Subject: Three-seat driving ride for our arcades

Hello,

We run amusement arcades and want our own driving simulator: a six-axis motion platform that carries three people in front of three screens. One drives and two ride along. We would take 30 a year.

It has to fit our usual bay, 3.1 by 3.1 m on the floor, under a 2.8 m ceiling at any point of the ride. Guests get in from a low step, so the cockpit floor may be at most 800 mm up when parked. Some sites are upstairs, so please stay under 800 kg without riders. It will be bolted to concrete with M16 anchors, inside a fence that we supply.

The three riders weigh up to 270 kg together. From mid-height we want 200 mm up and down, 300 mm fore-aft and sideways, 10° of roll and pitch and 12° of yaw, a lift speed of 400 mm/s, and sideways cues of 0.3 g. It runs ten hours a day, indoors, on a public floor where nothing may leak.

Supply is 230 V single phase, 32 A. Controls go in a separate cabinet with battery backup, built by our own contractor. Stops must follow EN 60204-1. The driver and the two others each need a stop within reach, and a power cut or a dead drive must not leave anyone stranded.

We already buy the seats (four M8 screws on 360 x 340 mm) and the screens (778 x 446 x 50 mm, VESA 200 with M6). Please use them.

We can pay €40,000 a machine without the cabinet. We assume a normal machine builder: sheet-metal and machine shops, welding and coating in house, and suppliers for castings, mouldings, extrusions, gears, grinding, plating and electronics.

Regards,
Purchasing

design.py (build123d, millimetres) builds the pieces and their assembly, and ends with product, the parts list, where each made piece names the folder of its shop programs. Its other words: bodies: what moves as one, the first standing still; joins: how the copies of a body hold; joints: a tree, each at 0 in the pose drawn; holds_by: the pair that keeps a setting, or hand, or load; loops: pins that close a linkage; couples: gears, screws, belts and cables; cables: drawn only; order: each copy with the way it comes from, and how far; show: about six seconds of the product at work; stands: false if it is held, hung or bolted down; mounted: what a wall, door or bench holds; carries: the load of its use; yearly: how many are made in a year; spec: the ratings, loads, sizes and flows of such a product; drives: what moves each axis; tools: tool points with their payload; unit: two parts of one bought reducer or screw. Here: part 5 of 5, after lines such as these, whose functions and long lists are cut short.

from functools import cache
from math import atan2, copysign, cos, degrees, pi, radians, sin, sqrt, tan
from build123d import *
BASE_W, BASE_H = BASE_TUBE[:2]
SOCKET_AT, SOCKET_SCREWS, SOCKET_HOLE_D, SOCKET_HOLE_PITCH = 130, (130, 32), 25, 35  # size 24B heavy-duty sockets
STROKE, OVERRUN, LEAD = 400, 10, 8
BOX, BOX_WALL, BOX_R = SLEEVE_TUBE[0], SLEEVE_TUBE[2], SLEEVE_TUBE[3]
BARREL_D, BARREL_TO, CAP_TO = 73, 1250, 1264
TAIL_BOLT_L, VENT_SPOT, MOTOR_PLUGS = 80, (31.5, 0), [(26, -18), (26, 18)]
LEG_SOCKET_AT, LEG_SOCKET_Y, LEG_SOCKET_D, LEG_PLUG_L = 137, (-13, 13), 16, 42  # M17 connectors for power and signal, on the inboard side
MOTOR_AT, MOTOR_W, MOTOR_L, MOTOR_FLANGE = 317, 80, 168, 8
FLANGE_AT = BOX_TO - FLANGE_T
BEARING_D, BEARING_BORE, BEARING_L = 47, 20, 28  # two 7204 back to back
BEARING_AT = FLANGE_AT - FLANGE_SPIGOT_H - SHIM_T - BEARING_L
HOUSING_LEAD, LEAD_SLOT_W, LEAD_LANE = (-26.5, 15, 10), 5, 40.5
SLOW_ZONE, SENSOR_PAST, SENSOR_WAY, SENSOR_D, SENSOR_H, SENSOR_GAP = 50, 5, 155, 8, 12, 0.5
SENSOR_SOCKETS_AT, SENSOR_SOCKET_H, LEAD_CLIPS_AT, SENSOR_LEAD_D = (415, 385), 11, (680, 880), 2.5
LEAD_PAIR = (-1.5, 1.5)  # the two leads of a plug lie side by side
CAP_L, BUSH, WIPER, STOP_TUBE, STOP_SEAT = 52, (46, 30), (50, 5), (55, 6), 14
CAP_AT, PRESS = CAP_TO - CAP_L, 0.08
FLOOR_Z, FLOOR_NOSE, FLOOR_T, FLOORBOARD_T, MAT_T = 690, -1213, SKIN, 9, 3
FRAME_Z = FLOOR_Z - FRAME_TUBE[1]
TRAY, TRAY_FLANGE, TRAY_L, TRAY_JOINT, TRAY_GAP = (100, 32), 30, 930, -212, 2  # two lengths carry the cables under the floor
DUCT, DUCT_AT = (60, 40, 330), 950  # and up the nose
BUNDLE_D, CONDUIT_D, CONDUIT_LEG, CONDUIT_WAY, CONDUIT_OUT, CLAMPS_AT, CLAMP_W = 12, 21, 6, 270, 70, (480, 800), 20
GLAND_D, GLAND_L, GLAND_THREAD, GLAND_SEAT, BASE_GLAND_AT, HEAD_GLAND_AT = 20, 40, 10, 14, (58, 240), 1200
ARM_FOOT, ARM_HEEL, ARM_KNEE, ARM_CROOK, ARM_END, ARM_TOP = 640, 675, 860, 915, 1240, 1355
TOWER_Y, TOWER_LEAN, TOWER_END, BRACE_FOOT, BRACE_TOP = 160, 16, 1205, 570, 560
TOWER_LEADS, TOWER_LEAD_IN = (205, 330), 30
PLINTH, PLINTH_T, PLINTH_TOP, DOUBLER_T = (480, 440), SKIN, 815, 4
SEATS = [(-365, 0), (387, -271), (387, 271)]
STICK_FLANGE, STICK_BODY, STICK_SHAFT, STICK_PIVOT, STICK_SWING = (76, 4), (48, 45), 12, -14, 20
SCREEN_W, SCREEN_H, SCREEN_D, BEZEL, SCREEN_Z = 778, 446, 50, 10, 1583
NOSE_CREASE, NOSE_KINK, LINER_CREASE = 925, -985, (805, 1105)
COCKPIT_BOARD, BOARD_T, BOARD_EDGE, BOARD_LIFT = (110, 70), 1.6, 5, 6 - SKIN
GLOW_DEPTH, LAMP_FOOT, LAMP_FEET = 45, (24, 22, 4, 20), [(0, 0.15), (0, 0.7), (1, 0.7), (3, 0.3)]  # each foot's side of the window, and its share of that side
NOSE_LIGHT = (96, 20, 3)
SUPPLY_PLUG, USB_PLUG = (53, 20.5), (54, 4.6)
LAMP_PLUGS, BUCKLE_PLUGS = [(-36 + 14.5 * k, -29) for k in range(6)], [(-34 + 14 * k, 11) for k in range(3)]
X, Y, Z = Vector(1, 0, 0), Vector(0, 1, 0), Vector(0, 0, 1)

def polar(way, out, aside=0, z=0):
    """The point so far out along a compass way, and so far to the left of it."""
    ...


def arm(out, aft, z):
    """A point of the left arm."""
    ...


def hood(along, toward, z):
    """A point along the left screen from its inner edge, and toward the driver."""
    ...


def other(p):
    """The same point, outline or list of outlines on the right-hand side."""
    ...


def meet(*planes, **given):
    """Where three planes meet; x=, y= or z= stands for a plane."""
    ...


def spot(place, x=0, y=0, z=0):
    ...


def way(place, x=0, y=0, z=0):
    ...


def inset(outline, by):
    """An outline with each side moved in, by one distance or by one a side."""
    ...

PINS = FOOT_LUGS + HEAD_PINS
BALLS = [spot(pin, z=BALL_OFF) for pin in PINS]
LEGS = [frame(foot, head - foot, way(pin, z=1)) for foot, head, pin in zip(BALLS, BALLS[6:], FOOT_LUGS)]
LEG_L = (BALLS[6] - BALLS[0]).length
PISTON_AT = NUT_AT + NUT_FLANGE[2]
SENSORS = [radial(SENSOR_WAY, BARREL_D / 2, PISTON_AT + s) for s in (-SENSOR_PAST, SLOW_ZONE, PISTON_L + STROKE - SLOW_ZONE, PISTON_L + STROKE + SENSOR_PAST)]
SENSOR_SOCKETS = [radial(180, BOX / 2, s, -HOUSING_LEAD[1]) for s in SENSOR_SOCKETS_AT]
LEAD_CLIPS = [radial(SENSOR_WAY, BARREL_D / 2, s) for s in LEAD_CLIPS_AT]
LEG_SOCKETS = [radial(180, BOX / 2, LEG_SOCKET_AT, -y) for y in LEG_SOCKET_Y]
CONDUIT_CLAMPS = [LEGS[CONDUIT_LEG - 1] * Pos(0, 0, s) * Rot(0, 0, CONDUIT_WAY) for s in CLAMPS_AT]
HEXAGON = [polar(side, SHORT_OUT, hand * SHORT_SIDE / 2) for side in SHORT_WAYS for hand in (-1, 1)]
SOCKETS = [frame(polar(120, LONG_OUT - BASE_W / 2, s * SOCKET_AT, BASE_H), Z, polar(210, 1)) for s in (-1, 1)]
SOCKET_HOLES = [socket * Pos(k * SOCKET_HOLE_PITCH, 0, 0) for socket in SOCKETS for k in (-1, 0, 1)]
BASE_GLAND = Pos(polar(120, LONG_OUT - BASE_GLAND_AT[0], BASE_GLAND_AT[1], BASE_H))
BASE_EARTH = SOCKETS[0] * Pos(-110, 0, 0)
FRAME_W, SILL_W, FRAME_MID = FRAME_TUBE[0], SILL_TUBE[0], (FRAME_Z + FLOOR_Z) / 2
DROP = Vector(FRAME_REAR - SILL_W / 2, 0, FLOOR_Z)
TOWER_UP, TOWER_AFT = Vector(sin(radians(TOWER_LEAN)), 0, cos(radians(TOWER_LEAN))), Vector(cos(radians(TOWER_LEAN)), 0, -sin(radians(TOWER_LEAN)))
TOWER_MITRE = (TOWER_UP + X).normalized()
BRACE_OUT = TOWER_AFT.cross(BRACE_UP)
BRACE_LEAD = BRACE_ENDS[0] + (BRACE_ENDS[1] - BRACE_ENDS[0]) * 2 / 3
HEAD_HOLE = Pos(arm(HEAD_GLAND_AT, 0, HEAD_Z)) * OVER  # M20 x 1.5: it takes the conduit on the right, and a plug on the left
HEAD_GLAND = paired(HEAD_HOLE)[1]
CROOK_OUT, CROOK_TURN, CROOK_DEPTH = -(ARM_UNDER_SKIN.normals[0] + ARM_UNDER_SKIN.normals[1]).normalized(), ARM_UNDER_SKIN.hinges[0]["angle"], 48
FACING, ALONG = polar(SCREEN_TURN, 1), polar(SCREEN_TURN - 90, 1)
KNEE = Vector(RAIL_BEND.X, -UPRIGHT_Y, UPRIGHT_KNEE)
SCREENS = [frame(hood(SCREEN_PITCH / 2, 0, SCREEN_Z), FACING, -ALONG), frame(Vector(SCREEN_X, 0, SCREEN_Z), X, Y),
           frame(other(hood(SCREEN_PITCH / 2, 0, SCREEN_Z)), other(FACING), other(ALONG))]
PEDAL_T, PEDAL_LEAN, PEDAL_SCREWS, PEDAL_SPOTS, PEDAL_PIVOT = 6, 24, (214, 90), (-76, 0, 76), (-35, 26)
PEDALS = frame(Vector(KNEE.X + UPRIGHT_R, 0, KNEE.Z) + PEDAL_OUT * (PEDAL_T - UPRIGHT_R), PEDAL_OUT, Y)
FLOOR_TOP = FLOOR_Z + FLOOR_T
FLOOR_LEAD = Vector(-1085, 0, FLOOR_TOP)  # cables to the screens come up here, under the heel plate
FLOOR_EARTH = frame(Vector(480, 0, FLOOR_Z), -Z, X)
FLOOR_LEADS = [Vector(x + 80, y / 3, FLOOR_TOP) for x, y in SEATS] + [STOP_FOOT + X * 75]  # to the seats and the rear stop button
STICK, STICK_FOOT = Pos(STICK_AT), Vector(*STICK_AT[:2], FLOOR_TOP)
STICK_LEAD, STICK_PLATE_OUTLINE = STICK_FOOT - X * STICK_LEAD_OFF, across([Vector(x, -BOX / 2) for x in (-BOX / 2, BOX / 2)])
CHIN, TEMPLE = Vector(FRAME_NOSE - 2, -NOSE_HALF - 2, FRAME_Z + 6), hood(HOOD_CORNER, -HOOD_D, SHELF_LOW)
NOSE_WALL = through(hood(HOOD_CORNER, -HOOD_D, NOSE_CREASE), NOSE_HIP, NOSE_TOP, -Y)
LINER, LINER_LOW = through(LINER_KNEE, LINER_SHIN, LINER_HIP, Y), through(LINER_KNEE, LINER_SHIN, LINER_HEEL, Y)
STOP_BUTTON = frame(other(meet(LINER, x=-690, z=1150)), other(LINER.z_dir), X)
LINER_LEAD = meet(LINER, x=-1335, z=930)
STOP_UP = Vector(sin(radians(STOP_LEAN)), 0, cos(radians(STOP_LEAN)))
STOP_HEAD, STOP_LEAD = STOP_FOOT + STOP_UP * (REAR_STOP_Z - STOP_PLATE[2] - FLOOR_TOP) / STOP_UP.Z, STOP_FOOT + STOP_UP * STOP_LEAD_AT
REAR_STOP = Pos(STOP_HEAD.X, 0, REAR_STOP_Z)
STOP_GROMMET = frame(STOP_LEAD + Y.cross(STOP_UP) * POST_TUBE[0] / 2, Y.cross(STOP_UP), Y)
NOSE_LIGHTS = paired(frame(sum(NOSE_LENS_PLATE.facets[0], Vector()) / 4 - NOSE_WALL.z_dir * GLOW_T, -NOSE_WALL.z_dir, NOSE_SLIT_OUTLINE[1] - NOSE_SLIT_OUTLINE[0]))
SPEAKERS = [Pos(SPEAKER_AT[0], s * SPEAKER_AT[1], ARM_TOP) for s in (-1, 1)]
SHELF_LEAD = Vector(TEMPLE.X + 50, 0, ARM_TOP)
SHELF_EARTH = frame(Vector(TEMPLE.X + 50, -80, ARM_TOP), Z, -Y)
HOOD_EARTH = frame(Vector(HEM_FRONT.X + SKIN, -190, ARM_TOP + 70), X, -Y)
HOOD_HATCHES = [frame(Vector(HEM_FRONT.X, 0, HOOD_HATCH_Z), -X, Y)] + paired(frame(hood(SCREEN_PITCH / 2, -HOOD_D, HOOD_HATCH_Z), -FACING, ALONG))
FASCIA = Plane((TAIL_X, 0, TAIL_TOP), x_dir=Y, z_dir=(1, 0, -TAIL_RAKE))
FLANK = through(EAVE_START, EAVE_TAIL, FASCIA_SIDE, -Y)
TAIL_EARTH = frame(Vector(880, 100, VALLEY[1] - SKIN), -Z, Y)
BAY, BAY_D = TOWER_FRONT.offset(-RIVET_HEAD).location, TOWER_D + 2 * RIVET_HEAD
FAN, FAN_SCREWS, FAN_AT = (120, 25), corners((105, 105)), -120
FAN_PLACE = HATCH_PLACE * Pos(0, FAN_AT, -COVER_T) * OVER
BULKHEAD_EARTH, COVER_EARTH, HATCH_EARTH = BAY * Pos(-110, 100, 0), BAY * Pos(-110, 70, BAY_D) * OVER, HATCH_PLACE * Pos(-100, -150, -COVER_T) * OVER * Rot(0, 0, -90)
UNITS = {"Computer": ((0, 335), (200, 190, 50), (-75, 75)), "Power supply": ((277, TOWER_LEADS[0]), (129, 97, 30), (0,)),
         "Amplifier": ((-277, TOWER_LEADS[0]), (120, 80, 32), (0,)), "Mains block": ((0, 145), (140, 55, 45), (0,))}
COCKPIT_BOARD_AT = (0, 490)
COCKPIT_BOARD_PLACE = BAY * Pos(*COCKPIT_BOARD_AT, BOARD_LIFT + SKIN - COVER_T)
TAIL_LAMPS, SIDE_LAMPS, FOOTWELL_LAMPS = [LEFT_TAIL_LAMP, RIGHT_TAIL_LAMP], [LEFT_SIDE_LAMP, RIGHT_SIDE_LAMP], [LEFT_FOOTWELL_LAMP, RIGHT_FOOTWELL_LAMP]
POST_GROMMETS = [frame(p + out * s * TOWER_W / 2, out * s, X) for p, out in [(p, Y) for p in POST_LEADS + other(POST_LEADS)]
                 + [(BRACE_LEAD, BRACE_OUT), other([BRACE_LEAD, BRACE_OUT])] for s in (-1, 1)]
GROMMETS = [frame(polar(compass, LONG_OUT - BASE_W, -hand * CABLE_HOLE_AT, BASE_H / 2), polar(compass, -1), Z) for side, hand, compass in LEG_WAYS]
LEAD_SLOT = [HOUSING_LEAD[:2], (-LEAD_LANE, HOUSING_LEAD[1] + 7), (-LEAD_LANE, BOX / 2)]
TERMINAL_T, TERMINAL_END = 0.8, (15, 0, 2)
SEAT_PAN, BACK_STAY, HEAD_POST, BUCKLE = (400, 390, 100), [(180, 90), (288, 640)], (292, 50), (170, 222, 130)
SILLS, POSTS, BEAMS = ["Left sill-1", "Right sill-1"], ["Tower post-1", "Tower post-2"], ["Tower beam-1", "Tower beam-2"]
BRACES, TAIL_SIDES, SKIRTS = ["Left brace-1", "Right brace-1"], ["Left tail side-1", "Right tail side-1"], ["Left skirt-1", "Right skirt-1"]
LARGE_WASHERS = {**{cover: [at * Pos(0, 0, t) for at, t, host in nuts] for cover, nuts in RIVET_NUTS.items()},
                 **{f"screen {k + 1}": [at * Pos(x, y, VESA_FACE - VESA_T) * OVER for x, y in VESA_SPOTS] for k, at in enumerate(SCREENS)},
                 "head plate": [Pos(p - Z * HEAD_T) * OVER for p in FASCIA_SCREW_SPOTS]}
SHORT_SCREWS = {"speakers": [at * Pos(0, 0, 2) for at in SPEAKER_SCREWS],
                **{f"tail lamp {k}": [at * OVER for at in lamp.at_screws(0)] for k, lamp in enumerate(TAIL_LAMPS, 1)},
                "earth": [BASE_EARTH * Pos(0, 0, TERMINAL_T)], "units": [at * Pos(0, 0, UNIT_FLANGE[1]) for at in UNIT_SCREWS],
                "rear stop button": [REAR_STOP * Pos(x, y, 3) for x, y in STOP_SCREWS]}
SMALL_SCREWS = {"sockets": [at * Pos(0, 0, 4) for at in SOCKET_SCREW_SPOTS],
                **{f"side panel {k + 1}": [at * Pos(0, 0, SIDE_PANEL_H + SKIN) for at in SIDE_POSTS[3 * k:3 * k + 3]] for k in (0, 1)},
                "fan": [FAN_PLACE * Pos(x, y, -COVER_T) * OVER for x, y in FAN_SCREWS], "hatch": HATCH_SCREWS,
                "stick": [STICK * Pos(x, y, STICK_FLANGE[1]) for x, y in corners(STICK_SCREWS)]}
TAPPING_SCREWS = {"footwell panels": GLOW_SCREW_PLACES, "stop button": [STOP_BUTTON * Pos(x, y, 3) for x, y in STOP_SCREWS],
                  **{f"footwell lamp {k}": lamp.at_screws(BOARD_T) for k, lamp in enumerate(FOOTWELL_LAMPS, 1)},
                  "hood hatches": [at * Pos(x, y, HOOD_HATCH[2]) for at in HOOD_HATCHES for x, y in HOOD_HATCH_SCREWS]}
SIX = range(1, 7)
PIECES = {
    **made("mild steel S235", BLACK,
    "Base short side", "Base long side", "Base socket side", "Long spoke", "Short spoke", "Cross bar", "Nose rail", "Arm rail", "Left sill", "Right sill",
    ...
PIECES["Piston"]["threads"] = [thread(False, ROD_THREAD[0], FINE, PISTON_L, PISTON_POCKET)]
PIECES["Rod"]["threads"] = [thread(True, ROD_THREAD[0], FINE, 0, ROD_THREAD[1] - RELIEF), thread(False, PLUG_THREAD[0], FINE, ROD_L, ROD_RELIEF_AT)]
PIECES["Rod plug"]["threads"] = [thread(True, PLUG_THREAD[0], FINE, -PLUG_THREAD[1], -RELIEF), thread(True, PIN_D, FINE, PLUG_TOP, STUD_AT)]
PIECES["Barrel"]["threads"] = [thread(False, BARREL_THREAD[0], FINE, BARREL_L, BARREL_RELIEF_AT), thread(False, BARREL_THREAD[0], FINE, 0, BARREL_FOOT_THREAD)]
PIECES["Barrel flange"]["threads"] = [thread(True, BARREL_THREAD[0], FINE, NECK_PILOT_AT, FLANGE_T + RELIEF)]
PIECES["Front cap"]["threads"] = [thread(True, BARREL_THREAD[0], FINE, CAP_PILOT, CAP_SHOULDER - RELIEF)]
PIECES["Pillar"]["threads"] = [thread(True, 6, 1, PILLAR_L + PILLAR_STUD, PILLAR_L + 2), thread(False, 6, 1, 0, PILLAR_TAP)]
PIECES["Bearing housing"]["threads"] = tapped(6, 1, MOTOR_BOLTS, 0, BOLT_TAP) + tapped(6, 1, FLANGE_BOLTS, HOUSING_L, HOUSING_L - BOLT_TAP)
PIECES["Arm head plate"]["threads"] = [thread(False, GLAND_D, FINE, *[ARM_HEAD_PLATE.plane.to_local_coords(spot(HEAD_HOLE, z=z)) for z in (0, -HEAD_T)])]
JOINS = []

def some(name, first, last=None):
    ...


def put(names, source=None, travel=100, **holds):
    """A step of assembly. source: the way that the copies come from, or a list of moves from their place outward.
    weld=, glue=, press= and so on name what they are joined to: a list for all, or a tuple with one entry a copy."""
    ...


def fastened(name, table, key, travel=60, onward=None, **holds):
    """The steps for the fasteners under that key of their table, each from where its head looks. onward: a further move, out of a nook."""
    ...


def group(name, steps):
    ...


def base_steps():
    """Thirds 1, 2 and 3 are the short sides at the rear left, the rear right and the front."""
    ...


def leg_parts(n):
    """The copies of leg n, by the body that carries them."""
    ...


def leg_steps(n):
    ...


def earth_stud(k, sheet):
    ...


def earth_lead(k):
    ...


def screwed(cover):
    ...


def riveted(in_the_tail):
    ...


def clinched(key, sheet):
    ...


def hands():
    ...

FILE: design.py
def cradle_steps():
    rails, noses, uprights, knees = some("Arm rail", 1, 2), some("Nose rail", 1, 2), some("Upright", 1, 2), some("Knee plate", 1, 2)
    aside = [group("floor", [put("Floor-1"), earth_stud(1, "Floor-1")]),
             group("shelf", [put("Shelf-1"), earth_stud(2, "Shelf-1"), *clinched("speakers", "Shelf-1")]),
             *[group(f"plinth {k}", [put(f"Plinth-{k}"), put(some("Seat doubler", 4 * k - 3, 4 * k), -Z, 140, weld=[f"Plinth-{k}"])]) for k in (1, 2, 3)]]
    JOINS.extend(["Floor-1", to, "weld"] for to in SILLS + rails + noses + ["Rear member-1", "Nose member-1", "Footwell member-1", "Arm member-1"]
                 + some("Cross member", 1, 2) + some("Stringer", 1, 2) + some("Plinth", 1, 3))
    JOINS.extend(["Shelf-1", to, "weld"] for to in some("Shelf collar", 1, 2) + some("Arm front plate", 1, 2))
    for k, hand, side in hands():
        plates, under, tread, aft = [f"Arm front plate-{k}", f"Arm rear plate-{k}"], f"Arm under skin-{k}", f"Arm tread-{k}", side(arm(0, 1, 0))
        aside += [group(f"arm {k}", [put(plates[0]), put(under, aft, weld=plates[:1]), put(f"Arm head plate-{k}", -Z, weld=[plates[0], under]),
                                     put(plates[1], aft, weld=[under, f"Arm head plate-{k}"]), put(f"Crook diaphragm-{k}", side(CROOK_OUT), weld=plates + [under]),
                                     put(f"Root diaphragm-{k}", side(arm(-1, 0, 0)), weld=plates + [under]), put(tread, side(CROOK_OUT), weld=plates + [f"Root diaphragm-{k}"])]),
                  group(f"arm rail {k}", [put(rails[k - 1]), put(f"Mitre plate-{k}", aft, weld=[rails[k - 1]])]),
                  group(f"sill {k}", [put(SILLS[k - 1]), put(f"Mitre plate-{k + 2}", X, 150, weld=[SILLS[k - 1]])]),
                  group(f"nose side {k}", [put(f"{hand} nose side-1"), put(f"Nose jaw-{k}", -Z, weld=[f"{hand} nose side-1"])]),
                  group(f"liner {k}", [put(f"{hand} liner-1"), put(some("Lamp foot", 4 * k - 3, 4 * k), -side(LINER.z_dir), weld=[f"{hand} liner-1"])]),
                  group(f"nose lens {k}", [put(f"Nose lens-{k}"), put(f"Nose light-{k}", -side(NOSE_WALL.z_dir), 30, glue=[f"Nose lens-{k}"])])]
    steps = [put("Rear member-1"), put("@sill 1", Z), put("@sill 2", Z), put("@arm rail 1", Z), put("@arm rail 2", Z), put("Arm member-1", Z, weld=rails), put(noses, Z, weld=["Arm member-1"]),
             put(["Nose member-1", "Footwell member-1"], Z, weld=noses), put(some("Cross member", 1, 2), Z, weld=SILLS),
             put(some("Stringer", 1, 2), Z, weld=["Rear member-1", "Cross member-2"]),
             put(POSTS, Z, weld=["Rear member-1"]), put("Tower tie-1", TOWER_AFT, weld=POSTS), put(BRACES, Z, weld=tuple(POSTS)),
             put(knees, TOWER_MITRE, weld=tuple(POSTS)), put(BEAMS, Z, weld=tuple(knees)),
             put("Tail head plate-1", -Z, weld=BEAMS), put("Head lug-3", -Z, weld=["Tail head plate-1"]),
             put("@floor", Z), *[put(f"@plinth {k}", Z) for k in (1, 2, 3)], put(["Stick post-1", "Stop post-1"], Z, weld=["Floor-1"]),
             put(["Stick plate-1", "Stop plate-1"], Z, weld=("Stick post-1", "Stop post-1"))]
    JOINS.extend([member, sill, "weld"] for rail, sill in zip(rails, SILLS) for member in (rail, "Rear member-1"))
    JOINS.extend([strut, to, "weld"] for strut, sill in zip(BRACES, SILLS) for to in (sill, "Rear member-1"))
    for k, hand, side in hands():
        steps += [put(f"@arm {k}", side(arm(1, 0, 0))), put(f"Head lug-{k}", -Z, weld=[f"Arm head plate-{k}"]), put(f"Rail prop-{k}", Z, weld=[f"Arm head plate-{k}"]),
                  put(f"Upright-{k}", Z, weld=["Floor-1"])]
        JOINS.extend([f"{piece}-{k}", f"Arm rail-{k}", "weld"] for piece in ("Arm front plate", "Arm rear plate", "Arm tread", "Arm under skin"))
    steps += [put("Pedal plate-1", X, weld=uprights), put("Heel plate-1", Z, weld=["Floor-1"]), put("@shelf", Z, 260),
              put(some("Shelf collar", 1, 2), Z, 260, weld=tuple(uprights)), put(some("Upright cap", 1, 2), Z, weld=tuple(uprights)),
              put("Centre rail-1", Z, weld=some("Upright cap", 1, 2)), put(some("Side rail", 1, 2), Z, weld=["Centre rail-1"]),
              put(some("Screen bracket", 1, 3), Z, 260, weld=("Side rail-1", "Centre rail-1", "Side rail-2"))]
    for k, hand, side in hands():
        JOINS.extend([[f"Side rail-{k}", f"Rail prop-{k}", "weld"], [f"Nose jaw-{k}", f"Nose rail-{k}", "weld"]] + [[f"{hand} nose side-1", to, "weld"] for to in (f"Arm front plate-{k}", "Shelf-1")])
        JOINS.extend([f"{hand} liner-1", to, "weld"] for to in (f"Arm front plate-{k}", "Shelf-1", "Floor-1"))
        steps += [put(f"@liner {k}", side(Vector(-1, -1, 0)), 300), put(f"@nose side {k}", side(Vector(-1, -1, 0)), 300)]
    under_the_shelf = [Z * 400, X * 100, Z * 600]
    steps += [put("Nose front-1", -X, 300, weld=["Left nose side-1", "Right nose side-1", "Shelf-1"] + some("Nose jaw", 1, 2)), put("Floorboard-1", under_the_shelf, glue=["Floor-1"]),
              put("Mat-1", under_the_shelf, glue=["Floorboard-1"]), put(["Footwell grommet-1", "Floor grommet-5"], -Z, 80, snap=["Floor-1"]), *earth_lead(1),
              *riveted(False), put("Drop grommet-1", Z, 30, snap=["Rear member-1"]), put("Drop grommet-2", -Z, 30, snap=["Rear member-1"]),
              put("Cable duct-1", X, 700, glue=["Nose front-1"]), put("Hood seal-1", Z, 30, glue=["Shelf-1"]), put(["Bundle gland-2", "Head plug-1"], -Z),
              put(some("Floor grommet", 1, 4), Z, 30, snap=["Floor-1"]), put("Stop grommet-1", X, 30, snap=["Stop post-1"]), put("Shelf grommet-1", Z, 30, snap=["Shelf-1"]),
              *[put(f"Post grommet-{k + 1}", way(at, z=1), 30, snap=[(sorted(POSTS * 2) + BRACES)[k // 2]]) for k, at in enumerate(POST_GROMMETS)]]
    for k, hand, side in hands():
        inward = side(LINER.z_dir)
        JOINS.append([f"Nose lens-{k}", f"{hand} nose side-1", "glue"])
        steps += [put(f"Skin grommet-{k}", inward, 20, snap=[f"{hand} liner-1"]), put(f"Tower plug-{k}", X, 30, press=[f"Tower beam-{k}"]), put(f"Rail plug-{k}", side(ALONG), 30, press=[f"Side rail-{k}"])]
        steps += [put(f"@nose lens {k}", side(NOSE_WALL.z_dir), 30), put(f"{hand} footwell lamp board-1", [inward * (GLOW_DEPTH + 30), X * 700]),
                  *fastened("Tapping screw", TAPPING_SCREWS, f"footwell lamp {k}", GLOW_DEPTH + 30, X * 700), put(f"Footwell panel-{k}", [inward * 30, X * 600])]
    steps += [put("Stop button-1", way(STOP_BUTTON, z=1)), *fastened("Tapping screw", TAPPING_SCREWS, "stop button"),
              *fastened("Tapping screw", TAPPING_SCREWS, "footwell panels", 30),
              put(some("Speaker", 1, 2), Z, 60), *fastened("Short screw", SHORT_SCREWS, "speakers"),
              put(["Pedal base-1"] + some("Pedal", 1, 3), way(PEDALS, z=1), 200), put(some("Pedal screw", 1, 4), way(PEDALS, z=1)),
              put(["Stick base-1", "Stick-1"], Z), *fastened("Small screw", SMALL_SCREWS, "stick"), put(some("Cable tray", 1, 2), -Z), *screwed("tray")]
    for k in range(len(SCREENS)):
        steps += [put([f"Screen case-{k + 1}", f"Screen panel-{k + 1}"], Z, 520), *screwed(f"screen {k + 1}"), put(f"Screen seal-{k + 1}", Z, 30, glue=[f"Screen case-{k + 1}"])]
    return aside, steps


def hood_steps():
    steps = [put("Hood front-1"), earth_stud(3, "Hood front-1"), put("Hood crown-1", Z, weld=["Hood front-1"]), put("Hood face-1", X, weld=["Hood crown-1"])]
    for k, hand, side in hands():
        wing, wall, end = f"{hand} hood wing-1", f"Hood wall-{k}", f"{hand} hood pad-1"
        steps += [put(wing, Z, weld=["Hood crown-1", "Hood face-1"]), put(wall, -side(FACING), weld=[wing, "Hood front-1"]),
                  put(f"Hood brow-{k}", Z, weld=[wing, "Hood face-1"]), put(end, side(ALONG), weld=[f"Hood brow-{k}", wall]),
                  put(f"{hand} cheek-1", side(ALONG) - Z, weld=[wall, end])]
    return steps + [put("Crown rim-1", X, glue=["Hood face-1"]), *earth_lead(3)]


def tail_steps():
    aside = [group("fascia", [put("Tail fascia-1"), put(some("Clinch nut", 1, 2), Z, 30, press=["Tail fascia-1"])])]
    decks = ["Left tail deck-1", "Right tail deck-1"]
    welds = [put("Tail valley-1"), earth_stud(4, "Tail valley-1"), put(decks, Z, weld=["Tail valley-1"]), put("@fascia", X)]
    fittings = [put("Badge plate-1", X, glue=["Tail fascia-1"]), *earth_lead(4), *riveted(True)]
    JOINS.extend(["Edge trim-1", sheet, "glue"] for sheet in SKIRTS + TAIL_SIDES + decks)
    JOINS.extend(["Tail fascia-1", top, "weld"] for top in ["Tail valley-1"] + decks)
    for k, hand, side in hands():
        wall, skirt, box, panel, outward = f"{hand} tail side-1", f"{hand} skirt-1", f"{hand} lamp box-1", f"{hand} side panel-1", side(FLANK.z_dir)
        aside += [group(f"tail side {k}", [put(wall), put(some("Board standoff", 5 * k - 4, 5 * k), -outward, 20, press=[wall]),
                                           put(skirt, -Z, weld=[wall]), put(f"Skirt return-{k}", X, weld=[skirt]), put(f"{hand} pod-1", side(-Y), weld=[skirt]),
                                           put(f"{hand} pod nose-1", -X, weld=[skirt, f"{hand} pod-1"])]),
                  group(f"lamp box {k}", [put(box), *clinched(f"tail lamp {k}", box)]),
                  group(f"side panel {k}", [put(panel), put(some("Panel standoff", 3 * k - 2, 3 * k), outward, 40, press=[panel]),
                                            put(f"Side lens-{k}", -outward, 40, glue=[panel])])]
        welds += [put(f"@lamp box {k}", -X), put(f"@tail side {k}", side(-Y))]
        JOINS.extend([[box, "Tail fascia-1", "weld"], [wall, decks[k - 1], "weld"], [wall, "Tail fascia-1", "weld"]])
        fittings += [put(f"{hand} tail lamp board-1", -FASCIA.z_dir, 15), *fastened("Short screw", SHORT_SCREWS, f"tail lamp {k}"), put(f"Tail lens-{k}", X, glue=["Tail fascia-1"]),
                     put(f"{hand} side lamp board-1", outward), put(some("Board screw", 5 * k - 4, 5 * k), outward),
                     put(f"@side panel {k}", outward), *fastened("Small screw", SMALL_SCREWS, f"side panel {k}"),
                     put([f"Pod rim-{k}", f"Pod plate-{k}"], side(-Y), glue=[f"{hand} pod-1"])]
    return aside + [group("tail", welds + fittings)]


def cockpit_steps():
    aside, cradle = cradle_steps()
    return aside + tail_steps() + [
        group("hood", hood_steps()),
        group("bulkhead", [put("Bulkhead-1"), put(some("Board standoff", 11, 14), -TOWER_AFT, 20, press=["Bulkhead-1"]), earth_stud(5, "Bulkhead-1"), *earth_lead(5),
                           *clinched("units", "Bulkhead-1")]),
        group("rear cover", [put("Rear cover-1"), earth_stud(6, "Rear cover-1"), *clinched("hatch", "Rear cover-1"), put("Tail ceiling-1", Z, weld=["Rear cover-1"]), *earth_lead(6)]),
        group("hatch", [put("Bay hatch-1"), earth_stud(7, "Bay hatch-1"), *earth_lead(7), put("Fan-1", -TOWER_AFT), *fastened("Small screw", SMALL_SCREWS, "fan")]),
        group("cockpit", cradle + [
            put("@hood", Z, 620), *screwed("hood"), *[put(f"Earth {part}-2", [Z * 70, -X * 150]) for part in ("terminal", "nut")],
            *[put(f"Hood hatch-{k}", way(at, z=1)) for k, at in enumerate(HOOD_HATCHES, 1)], *fastened("Tapping screw", TAPPING_SCREWS, "hood hatches"),
            put("@bulkhead", [Z * 130, -X * 120, Z * 700]), *screwed("bulkhead"),
            put("@tail", X, 950), *screwed("tail"), *fastened("Large washer", LARGE_WASHERS, "head plate"), put(some("Head plate screw", 1, 2), -Z, 700),
            {"put": ["Edge trim-1"], "in_place": "wound"},  # the trim is pushed on from one end to the other
            put("@rear cover", -Z, 670), *screwed("rear cover"), *screwed("edges"),
            put([f"{name}-1" for name in UNITS] + ["Cockpit board-1"], TOWER_AFT, 130), *fastened("Short screw", SHORT_SCREWS, "units"), put(some("Board screw", 11, 14), TOWER_AFT),
            put("@hatch", TOWER_AFT), *fastened("Small screw", SMALL_SCREWS, "hatch"),
            *[put([f"{part}-{k}" for part in ("Seat frame", "Seat cushion", "Seat back", "Headrest")], path) for k, path in
              ((1, [Z * 1200]), (2, [Z * 5, -Y * 20, Z * 1200]), (3, [Z * 5, Y * 20, Z * 1200]))],
            put(some("Seat screw", 1, 12), -Z, 220), put("Stop button-2", Z), *fastened("Short screw", SHORT_SCREWS, "rear stop button")])]


def pinned(k):
    pin = way(PINS[k - 1], z=1)
    nut_way = -pin if k in SIX else [-pin * 45, -Z * 150, pin * 400]  # an upper nut comes in under its lug
    return [put(f"Joint washer-{k}", pin, 60), put(f"Joint bolt-{k}", pin, 150), put(f"Joint washer-{k + 12}", -pin, 60), put(f"Joint nut-{k}", nut_way, 60)]


# A jig holds the lugs by their holes while they are welded. Each weldment is coated after its last weld, and cables are drawn in with the parts that they feed.
# A prop holds each leg, and a hoist the cockpit, until the upper bolts are in; the order lists none of these
ORDER = base_steps() + [step for n in SIX for step in leg_steps(n)] + cockpit_steps()
for n in SIX:
    ORDER += [put(f"Joint spacer-{n}", way(PINS[n - 1], z=1)), put(f"@leg {n}", way(PINS[n - 1], z=1), 400), *pinned(n), put(f"Joint spacer-{n + 6}", -way(PINS[n + 5], z=1), 60)]
ORDER += [put("@cockpit", Z, 700)] + [step for k in range(7, 13) for step in pinned(k)]
ORDER += [put(some("Leg plug", 2 * n - 1, 2 * n), way(LEGS[n - 1], x=-1), 30) for n in SIX]


def copies_in(steps):
    groups = {s["group"]: s["steps"] for s in ORDER if "group" in s}
    return [c for s in steps for name in s.get("put", []) for c in (copies_in(groups[name[1:]]) if name[0] == "@" else [name])]


def pin_parts(first, last):
    return [c for name in ("Rod end ball", "Joint spacer", "Joint washer", "Joint bolt", "Joint nut") for c in some(name, first, last)] + some("Joint washer", first + 12, last + 12)


BODIES = {"base": copies_in(ORDER[:next(k for k, s in enumerate(ORDER) if "group" in s)]) + pin_parts(1, 6),
          "cockpit": [c for c in copies_in([{"put": ["@cockpit"]}]) if c not in some("Pedal", 1, 3) + ["Stick-1"]] + pin_parts(7, 12), "stick": ["Stick-1"],
          **{body: parts for n in SIX for body, parts in leg_parts(n)[1].items()}, **{f"pedal {k}": [f"Pedal-{k}"] for k in (1, 2, 3)}}


# ---------------------------------------------------------------- the product: cables
def route(body, points, radius):
    """A cable's way along straight runs with round corners."""
    ways = [(b - a).normalized() for a, b in zip(points, points[1:])]
    path = [[body, points[0], ways[0]]]
    for k, (p, u, v) in enumerate(zip(points[1:], ways, ways[1:])):
        back = min(radius * tan(radians(u.get_angle(v)) / 2) + 1, 0.95 * (p - path[-1][1]).length, (0.95 if k == len(ways) - 2 else 0.6) * (points[k + 2] - p).length)
        path += [[body, p - u * back, u], [body, p + v * back, v]]
    return path + [[body, points[-1], ways[-1]]]


def cable(d, *paths):
    return {"d": d, "finish": "black rubber", "through": [point for path in paths for point in path]}


def leg_cables(n):
    """Power and brake, and signals: from the sockets round inside the base, out at a grommet and up to the leg's plugs; then the leg's own leads."""
    leg, grommet, rank = LEGS[n - 1], GROMMETS[n - 1], {5: 0, 6: 0, 4: 1, 1: 1, 3: 2, 2: 2}[n]
    bends = (3, 2) if n in (3, 4, 5) else (4, 5)
    heading = (HEXAGON[bends[0]] - HEXAGON[7 - bends[0]]).normalized()
    lane, flat = (44, 22, 12)[rank], lambda p, z: Vector(p.X, p.Y, z)
    runs = []
    for k, (d, z, plug) in enumerate(zip((7, 6), (11, 20), LEG_SOCKETS)):
        start = spot(SOCKETS[k], SOCKET_HOLE_PITCH * (rank - 1), -4 * k, 10) + heading * 4
        ring_line = inset(HEXAGON, lane)
        lead_in = flat(start + heading * 150 + polar(120, BASE_W / 2 - lane), z)
        mouth = spot(grommet, (-4.2, 2.8)[k], (0, -3.8)[k])
        inward = way(grommet, z=1)
        points = [start, flat(start, z), flat(start + heading * 60, z), lead_in] + [flat(ring_line[j], z) for j in bends if rank]
        turn = mouth - inward * (BASE_W - lane)
        points += [flat(turn - (turn - flat(points[-1], turn.Z)).normalized() * 70, z), turn, mouth + inward * 8]
        toward = flat(leg.position - mouth, 0).normalized()
        loop = [["base", mouth + inward * (110 + 8 * k) + Z * (20 + 6 * k), (toward * 0.3 + inward + Z * 0.4).normalized()]]
        runs.append(cable(d, route("base", points, 3.3 * d), loop, route(f"barrel {n}", [spot(leg * plug, z=LEG_PLUG_L + lead) for lead in (15, 0)], 0)))
    lead = lambda d, *points: cable(d, route(f"barrel {n}", [spot(leg, *p) for p in points], 3.3 * d))
    (x, y), wall, corner, slot, level = HOUSING_LEAD[:2], 8 - BOX / 2, LEAD_LANE, MOTOR_AT + 4.5, MOTOR_AT - MOTOR_L - 6
    for side, (u, v) in zip(LEG_SOCKET_Y, MOTOR_PLUGS):
        runs.append(lead(5, (wall, side, LEG_SOCKET_AT), (wall + 6, side, LEG_SOCKET_AT), (-12, v, level), (u - 7, v, level)))
    inside = [(wall, 17, LEG_SOCKET_AT + 4), (-19, 17, level), (-19, corner, level), (-corner, corner, level + 3), (-corner, corner, slot), (*LEAD_SLOT[1], slot), (x, y, slot)]
    runs += [lead(SENSOR_LEAD_D, *inside, (x, y, s), (wall - 1, y, s)) for s in SENSOR_SOCKETS_AT]
    for k, sensor in enumerate(SENSORS):
        socket, y = SENSOR_SOCKETS[k // 2], LEAD_PAIR[k % 2]
        up_the_barrel = [(-BOX / 2 - 8, y, FLANGE_AT), (-BARREL_D / 2 - 3, y, PISTON_AT + 30), spot(LEAD_CLIPS[0], -40, y, 3), spot(LEAD_CLIPS[1], 40, y, 3)]
        past_its_twin = [spot(SENSORS[k - 1], s, 11, 6) for s in (-20, 12)]
        runs.append(lead(SENSOR_LEAD_D, *[spot(socket, 0, y, SENSOR_SOCKET_H + z) for z in (0, 13)], *up_the_barrel * (k // 2), *past_its_twin * (k % 2),
                         spot(sensor, -20, 0, 8), spot(sensor, -SENSOR_D / 2, 0, 8)))
    return runs


# The conduit's bow is 780 long and its loop 1200. Wherever the six legs stand, they span 490 to 730 and 625 to 1120, bend to R90 at the least,
# pull with 3 N, and touch nothing: the bow stays above its gland, and the loop 450 above the floor. These are their ways when parked
CONDUIT_BOW = [(-750, 695, 185), (-835, 600, 200), (-945, 535, 195), (-1060, 515, 245), (-1120, 550, 355)]
CONDUIT_LOOP = [(-865, 900, 730), (-740, 1015, 625), (-580, 1105, 660), (-530, 1105, 845), (-565, 1065, 1035)]


def hanging(start, points, end):
    """A free length between two held ends; its nearer half goes with each."""
    spots = [start[1], *map(Vector, points), end[1]]
    return [start, *[[(start, end)[2 * k >= len(points)][0], p, (b - a).normalized()] for k, (a, p, b) in enumerate(zip(spots, spots[1:], spots[2:]))], end]


def conduit():
    """From the socket to the base's gland, and by the leg's clamps to the gland in the right arm's head."""
    low = lambda p: Vector(p.X, p.Y, 10)
    socket, gland = SOCKET_HOLES[5].position + polar(120, -6, 0, 10), BASE_GLAND.position
    foot, head = route("base", [spot(BASE_GLAND, z=z) for z in (GLAND_SEAT, GLAND_L)], 0), route("cockpit", [spot(HEAD_GLAND, z=z) for z in (GLAND_L, GLAND_SEAT)], 0)
    clamped = route(f"barrel {CONDUIT_LEG}", [spot(at, CONDUIT_OUT, 0, s * CLAMP_W / 2) for at, s in zip(CONDUIT_CLAMPS, (-1, 1))], 0)
    return [cable(6, route("base", [socket, low(socket), low(gland), gland + Z * GLAND_SEAT], 18)),
            cable(CONDUIT_D, foot[:1], hanging(foot[1], CONDUIT_BOW, clamped[0]), hanging(clamped[1], CONDUIT_LOOP, head[0]), head[1:])]

def cockpit_cables():
    bay = lambda x, y, z=24: spot(BAY, x, y, z)
    run = lambda d, *points: cable(d, route("cockpit", list(points), 3.5 * d))
    edge = lambda name, x, y, z=24: bay(UNITS[name][0][0] + x * UNITS[name][1][0] / 2, UNITS[name][0][1] + y * UNITS[name][1][1] / 2, z)
    plug = lambda x, y, z=BOARD_T + 8: spot(COCKPIT_BOARD_PLACE, x, y, z)
    (lower, upper), under, lane, over = TOWER_LEADS, FRAME_Z - TRAY[1] + 4, TOWER_Y - 38, 62
    block = lambda x, z=24: [edge("Mains block", x, -1, z), bay(70 * x, 85, z)]
    abreast = lambda k: 6 * (k - 5.5) + copysign(BUNDLE_D / 2, k - 5.5)  # twelve cables lie side by side, with the bundle in their middle
    runs = conduit() + [
        run(7, edge("Mains block", -0.5, 1, 12), edge("Computer", -0.35, -1, 12)),  # mains
        run(5, edge("Mains block", -0.8, 1, 12), edge("Computer", -0.56, -1, 12)),  # Ethernet
        run(7, edge("Mains block", 0.8, 1, 25), bay(56, lower - 4, 25), edge("Power supply", -1, -0.08, 25)),
        run(5, edge("Power supply", -1, 0.08, 26), edge("Amplifier", 1, 0.1, 26)),
        run(5, edge("Power supply", -1, 0, 26), bay(190, lower + 4, 33), bay(lane - 6, lower + 4, 33), bay(lane - 6, COCKPIT_BOARD_AT[1] + SUPPLY_PLUG[1], 14), plug(*SUPPLY_PLUG)),
        run(3, edge("Power supply", -1, -0.2, 27), bay(190, lower - 4, 34), bay(lane, lower - 4, 34), bay(lane - 20, 420, 80), bay(70, 420, 92), bay(70, 230, 92),
            spot(FAN_PLACE, FAN[0] / 2, 0, FAN[1] / 2)),
        run(4, edge("Computer", -0.9, -1, 29), bay(-90, lower, 29), edge("Amplifier", 1, 0, 29)),
        run(4, edge("Computer", 0.9, 1, 14), bay(90, COCKPIT_BOARD_AT[1] + USB_PLUG[1], 14), plug(*USB_PLUG))]

    def dropped(k):
        """Down through the rear member, and into the tray."""
        hole = DROP + (polar(30 * k, 18) if k < 12 else polar(45 * k, 10))
        return [hole + Z * 30, Vector(hole.X, hole.Y, under + 7 * (k > 11)), Vector(DROP.X - 110, abreast(k % 12), under + 7 * (k > 11))]

    def forward(k):
        """Along the tray, up under the heel plate, and onto the nose's slope behind the pedals."""
        return dropped(k) + [Vector(x, abreast(k), z) for x, z in ((FLOOR_LEAD.X + 125, under), (FLOOR_LEAD.X - 22, FLOOR_TOP + 13), (FLOOR_NOSE - 3, FLOOR_TOP + 16))]

    def aloft(k):
        """Up the duct, and through the shelf."""
        x, y, hole = TEMPLE.X + 13 + 10 * (k % 2), 4 * (k - 5.5), SHELF_LEAD + polar(30 * k, 17)
        return forward(k) + [Vector(x, y, NOSE_CREASE), Vector(x, y, DUCT_AT + DUCT[2] + 10), hole - Z * 15, hole + Z * (45 + 4 * k)]

    def aside(at, k):
        """From the shelf's hole, between the upright and the middle screen, to the side that the place is on."""
        return [Vector(KNEE.X + 65, copysign(y, at.position.Y), ARM_TOP + 50 + 4 * k) for y in (90, 205)]

    def outboard(side, shift):
        """From the middle of the bay through a post and its brace."""
        hole = BRACE_LEAD + TOWER_AFT * shift
        return side([bay(-lane + 6, upper, TOWER_LEAD_IN + shift), bay(-TOWER_Y - 50, upper, TOWER_LEAD_IN + shift), hole - BRACE_OUT * 45, hole + BRACE_OUT * 50])

    # The bundle leaves the arm's head inside the cheek, and goes along the shelf, down the duct and aft in the tray
    head = [spot(HEAD_HOLE, z=GLAND_SEAT), arm(HEAD_GLAND_AT, 0, 1325), arm(1280, -10, 1325), arm(1280, -10, 1430), arm(HEAD_GLAND_AT, -110, 1430), hood(500, -185, 1385), hood(-240, -185, 1400)]
    nose = [SHELF_LEAD + Z * 50, SHELF_LEAD - Z * 25, Vector(TEMPLE.X + 33, 0, DUCT_AT + DUCT[2] + 10), Vector(TEMPLE.X + 33, 0, NOSE_CREASE), Vector(FLOOR_NOSE + 1, 0, FLOOR_TOP + 16),
            Vector(FLOOR_LEAD.X - 22, 0, FLOOR_TOP + 12), Vector(FLOOR_LEAD.X + 125, 0, under + 3)]
    runs.append(run(BUNDLE_D, *other(head), *nose, Vector(DROP.X, 0, under + 3), DROP + Z * 50, edge("Mains block", 0, -1, 30)))
    for k, at in enumerate(SCREENS):
        picture = [edge("Computer", 0.15 * k, -1, 42), bay(15 * k, 222, 42), bay(15 * k, 185, 52), bay(15 * k, 100, 52)]
        for start, n, x in ((picture, k, -20), (block(0.25 + 0.15 * k), 9 + k, 20)):
            round_the_bend = [] if k == 1 else aside(at, n) + [Vector(KNEE.X + 75, (k - 1) * 440, ARM_TOP + 60 + 2 * n)]
            runs.append(run(6, *start, *aloft(n), *round_the_bend, spot(at, x, -140, -115), spot(at, x, -140, -SCREEN_D)))
    for k, at in enumerate(SPEAKERS):
        z = 24 + 5 * k
        runs.append(run(4, edge("Amplifier", 1, -0.1, z), bay(10 - lane, lower - 4, z), bay(10 - lane, 115, z), *aloft(3 + k), *aside(at, 3),
                        spot(at, 0, -copysign(45, at.position.Y), 36), spot(at, 0, -copysign(30, at.position.Y), 36)))
    runs.append(run(4, edge("Computer", -0.15, -1, 42), bay(-15, 222, 42), bay(-15, 185, 52), bay(-15, 100, 52), *forward(5),
                    spot(PEDALS, 45, 95, -30), spot(PEDALS, 45, 85, 15), spot(PEDALS, 45, 50, 4)))
    runs.append(run(4, edge("Computer", -0.3, -1, 42), bay(-30, 222, 42), bay(-30, 185, 52), bay(-30, 100, 52), *dropped(17), Vector(STICK_LEAD.X - 40, 0, under + 12),
                    Vector(STICK_LEAD.X - 40, TRAY[0] / 2, FRAME_MID), Vector(STICK_LEAD.X, STICK_LEAD.Y, FRAME_MID), STICK_LEAD + Z * 60,
                    spot(STICK, z=-2 * STICK_BODY[1]), spot(STICK, z=-STICK_BODY[1])))
    for k, hand, side in hands():
        (x, y), hole, lamp = LAMP_PLUGS[k + 1], side(LINER_LEAD), FOOTWELL_LAMPS[k - 1]
        runs.append(run(3, plug(x, y), plug(x, y, over), bay(x, 100, over), *forward(5 + k), Vector(hole.X, 0, 900), hole + side(LINER.z_dir) * 40, hole - side(LINER.z_dir) * 22,
                        lamp.at_plug(0, 14), lamp.at_plug()))
        runs.append(run(2, lamp.at_plug(1), lamp.at_plug(1, 10), spot(NOSE_LIGHTS[k - 1], -NOSE_LIGHT[0] / 2, 0, 14), spot(NOSE_LIGHTS[k - 1], -NOSE_LIGHT[0] / 2, 0, NOSE_LIGHT[2])))
        for j, lamp in enumerate((TAIL_LAMPS[k - 1], SIDE_LAMPS[k - 1])):
            x, y = LAMP_PLUGS[4 * (k - 1) + j]
            to_the_tail = [bay(x, 520, 85), bay(x, 640, 85), Vector(920, x, 1395), side(Vector(1000, -TOWER_Y - 40, 1390))]
            to_the_side = [side(bay(6 - lane, 420, over)), *outboard(side, 4)]
            runs.append(run(3, plug(x, y), plug(x, y, over), *(to_the_tail, to_the_side)[j], lamp.at_plug(0, 30), lamp.at_plug()))
    for k, hole in enumerate(FLOOR_LEADS[:3]):
        up = [Vector(hole.X + 40, 0, under + 10), Vector(hole.X, hole.Y, FRAME_MID), Vector(hole.X, hole.Y, FLOOR_TOP + 30)]
        up += [Vector(*SEATS[k], z) for z in (PLINTH_TOP - 30, PLINTH_TOP + SEAT_PAN[2] - 2)]
        x, y = BUCKLE_PLUGS[k]
        runs.append(run(3, plug(x, y), plug(x, y, over + 4), bay(x, 100, over + 4), *dropped(12 + k), *up))
    hole = FLOOR_LEADS[3]
    runs.append(run(5, *block(-0.5), *dropped(15), Vector(hole.X, 0, under + 10), spot(STOP_GROMMET, z=(hole.X - STOP_GROMMET.position.X) / STOP_UP.Z), STOP_LEAD, REAR_STOP.position))
    runs.append(run(5, *block(-0.3), *forward(8), Vector(LINER_LEAD.X, 20, 895), other(LINER_LEAD + LINER.z_dir * 40),
                    other(LINER_LEAD - LINER.z_dir * 22), other(meet(LINER.offset(-22), x=-1240, z=895)), spot(STOP_BUTTON, z=-20), STOP_BUTTON.position))

    lug_at = lambda at: [spot(at, TERMINAL_END[0] + 30, 0, 8), spot(at, *TERMINAL_END)]
    earths = [[spot(SOCKETS[0], -59, 0, 12), spot(BASE_EARTH, *TERMINAL_END)],
              [*block(-0.8, 36), *dropped(16), *lug_at(FLOOR_EARTH)],
              [edge("Mains block", -0.9, -1, 10), *lug_at(BULKHEAD_EARTH)], [*block(-0.9, 36), *lug_at(COVER_EARTH)],
              # The hatch's earth and the fan's lead are long enough to set it down, and the hood's is done up through its front hatch
              [edge("Mains block", -1, 0, 36), bay(-95, 145, 40), bay(-lane, 200, 70), bay(-lane, 450, 80), bay(-95, 450, 95), *lug_at(HATCH_EARTH)],
              [edge("Mains block", 1, 0, 36), bay(lane, 145, 50), bay(lane, 520, 85), bay(lane, 640, 85), Vector(900, lane, 1400), Vector(880, 150, 1420), *lug_at(TAIL_EARTH)],
              [*lug_at(SHELF_EARTH)[::-1], spot(SHELF_EARTH, 190, 0, 35), *lug_at(HOOD_EARTH)]]
    return runs + [{**run(3, *points), "finish": "#9bb521 plastic"} for points in earths]


# ---------------------------------------------------------------- the product: motion
def cue(seconds, surge=0, sway=0, heave=240, roll=0, pitch=0, yaw=0):
    """The six strokes that give the cockpit a pose, turned about the riders' middle."""
    moved = Pos(-surge, -sway, heave) * Pos(RIDERS) * Rot(roll, pitch, yaw) * Pos(-RIDERS)
    return {"move": {f"leg {n}": round((spot(moved, *BALLS[n + 5]) - BALLS[n - 1]).length - LEG_L, 1) + 0.0 for n in SIX}, "seconds": seconds}


# From mid-stroke the cockpit goes 340 in surge and sway, 230 in heave, 12 degrees in roll and pitch and 15 in yaw.
# Where they act together, the controller holds their shares to a sum of one. A leg then holds 2500 N at the most, and its brake 3930 N,
# and the legs clear the skirts by 39. The controller works the pose out from the six encoders, and opens the stop loop beyond that sum.
# Wherever the six legs stand between their buffers, the rod ends tilt by 21 degrees of their 23.3 at the most.
RIDERS, RIDERS_KG, HARDEST_G = Vector(120, 0, 1100), 270, 1.7
TORQUE, PEAK_TORQUE, RPM, EFFICIENCY = 3.8, 9.5, 3000, 0.9
THRUST = 2 * pi * EFFICIENCY / (LEAD / 1000)  # newtons for each newton metre
SWING = {"tilt": [-20, 20], "lean": [-20, 20], "turn": [-30, 30]}

product = {
    "name": "Six-axis motion simulator platform with three seats",
    "yearly": 30,
    "pieces": PIECES,
    "bodies": BODIES,
    "joins": JOINS,
    "joints": [joint for n, leg in zip(SIX, LEGS) for joint in (
        {"name": f"foot {n}", "type": "ball", "on": "base", "moves": f"barrel {n}", "at": BALLS[n - 1], "axis": way(PINS[n - 1], z=1), "range": SWING},
        {"name": f"leg {n}", "type": "slide", "on": f"barrel {n}", "moves": f"rod {n}", "at": spot(leg, z=CAP_AT + STOP_SEAT + BUSH[1] / 2), "axis": way(leg, z=1), "range": [0, STROKE]},
        {"name": f"screw {n}", "type": "hinge", "on": f"barrel {n}", "moves": f"rotor {n}", "at": spot(leg, z=BEARING_AT + BEARING_L / 2), "axis": way(leg, z=1)})]
    + [{"name": "head 1", "type": "ball", "on": "rod 1", "moves": "cockpit", "at": BALLS[6], "axis": way(PINS[6], z=1), "range": SWING}]
    + [{"name": "steering", "type": "hinge", "on": "cockpit", "moves": "stick", "at": spot(STICK, z=STICK_PIVOT), "axis": X,
        "range": [-STICK_SWING, STICK_SWING], "holds_by": "hand"}]  # a hand leans the stick and its own spring centres it
    + [{"name": f"pedal {k + 1}", "type": "hinge", "on": "cockpit", "moves": f"pedal {k + 1}", "at": spot(PEDALS, x, *PEDAL_PIVOT), "axis": way(PEDALS, x=-1),
        "range": [0, 18], "holds_by": "hand"} for k, x in enumerate(PEDAL_SPOTS)],  # a foot presses a pedal and the set's own spring returns it
    "loops": [{"between": [f"rod {n}", "cockpit"], "type": "ball", "at": BALLS[n + 5], "axis": way(PINS[n + 5], z=1)} for n in SIX[1:]],
    "couples": [{"follows": f"screw {n}", "drive": f"leg {n}", "ratio": -360 / LEAD, "between": [f"Ball screw-{n}", f"Ball nut-{n}"], "unit": True} for n in SIX],
    "drives": [{"joint": f"leg {n}", "by": [f"Servo motor-{n}", f"Motor shaft-{n}"], "rated": round(TORQUE * THRUST), "peak": round(PEAK_TORQUE * THRUST),
                "speed": RPM / 60 * LEAD, "brake": True} for n in SIX],
    "stands": False,
    "mounted": some("Anchor sleeve", 1, 6),  # the site's six M16 anchors bolt the base down through them
    "tools": [{"on": "Floor-1", "at": RIDERS, "payload_kg": RIDERS_KG}],
    "carries": [{"on": some("Seat frame", 1, 3), "newtons": round(RIDERS_KG * 9.81 * HARDEST_G)}],
    # The drives, motion controller and safety relay stand in a cabinet of their own; its cables end at the two sockets.
    # Socket 1 has the power insert, and socket 2 the signal insert.
    # Drive outputs, 3 x 230 V, 6.5 A (16 A peak) each: socket 1, one 7 mm cable a leg with earth, by the leg's power plug to the motor's.
    # Brakes, 24 V 0.7 A each, from the safety relay's contactors: a pair in that same cable.
    # Encoders, 5 V 0.1 A each, from their drives: socket 2, one 6 mm cable a leg, by the leg's signal plug to the motor's encoder plug.
    # Slow-down and limit sensors, 24 V 20 mA, four a leg: six cores of that same cable, to two sockets on the bearing housing. A slow-down sensor
    #   sets its drive's safely limited speed toward that end, and a limit sensor opens the stop loop.
    # Cockpit mains, 230 V 3 A with earth: socket 2, the 12 mm bundle in its conduit, to the mains block; from there to the computer,
    # the power supply and the three screens, each by a lead of its own.
    # Ethernet, for the motion cues: from the computer by a 5 mm lead to the mains block's jack, and by the bundle's screened pairs to the motion controller.
    # Earth, 1.5 mm2: from socket 1 to the base; through each motor's plug and bare flange to its leg; from the mains block's bar to studs
    #   on the floor, bulkhead, rear cover, hatch and tail, and from the shelf to the hood. The coat is masked at each of them.
    # Stop loop, 24 V 0.1 A, two channels: the driver's stop button and the rear riders', in series at the mains block, by the bundle
    #   to the safety relay. The attendant's stop button and the switch of the fence's gate are in the same loop, at the cabinet.
    #   When it opens, the drives ramp to a stand in 0.2 s; then the relay drops the brakes and takes off the torque (stop category 1).
    #   The brakes only hold. Should they ever drop at full speed, their 5 N m give the riders 1.7 g at the most.
    # Belts are not in the stop loop. A seat's lead is closed while the seat is empty or its buckle is shut; the cockpit board reads it. With a lead
    #   open the ride doesn't start, and if one opens during the ride, the controller levels the cockpit and parks it.
    # Getting down: the cabinet's 3 kVA battery supply carries drives and brakes through a power cut, and the controller parks. After a stop, the
    #   attendant's key and a hold-to-run button park at 80 mm/s. If a drive is dead, a rescue box takes the cabinet's place on socket 1: it shorts
    #   the motors' windings, and its 24 V battery lifts one brake, picked by a six-way switch, while a button is held, so that this leg sinks at under
    #   50 mm/s. The attendant lowers the longest leg that will sink, 50 at a time. The brakes are never lifted together.
    # Cockpit 12 V, 8.5 A from the power supply: the amplifier (3 A, two speakers), the fan (0.35 A) and the cockpit board (1.3 A),
    #   which switches the lamps (1.2 A in all; a nose light plugs into its footwell lamp), reads the seats, and talks to the computer by USB, as do the pedals and the stick.
    "cables": [run for n in SIX for run in leg_cables(n)] + cockpit_cables(),
    "order": ORDER,
    "show": [{"light": True, "seconds": 0.2}, cue(0.9), cue(0.8, surge=110, pitch=8), cue(1.1, surge=-120, pitch=-7), cue(1, sway=50, roll=-6, yaw=-5),
             cue(1.2, sway=-50, roll=6, yaw=5), cue(1.1, heave=400), cue(1, heave=70), cue(0.8, heave=0)],
    "spec": {"grams": 667000, "volts": 230},
}
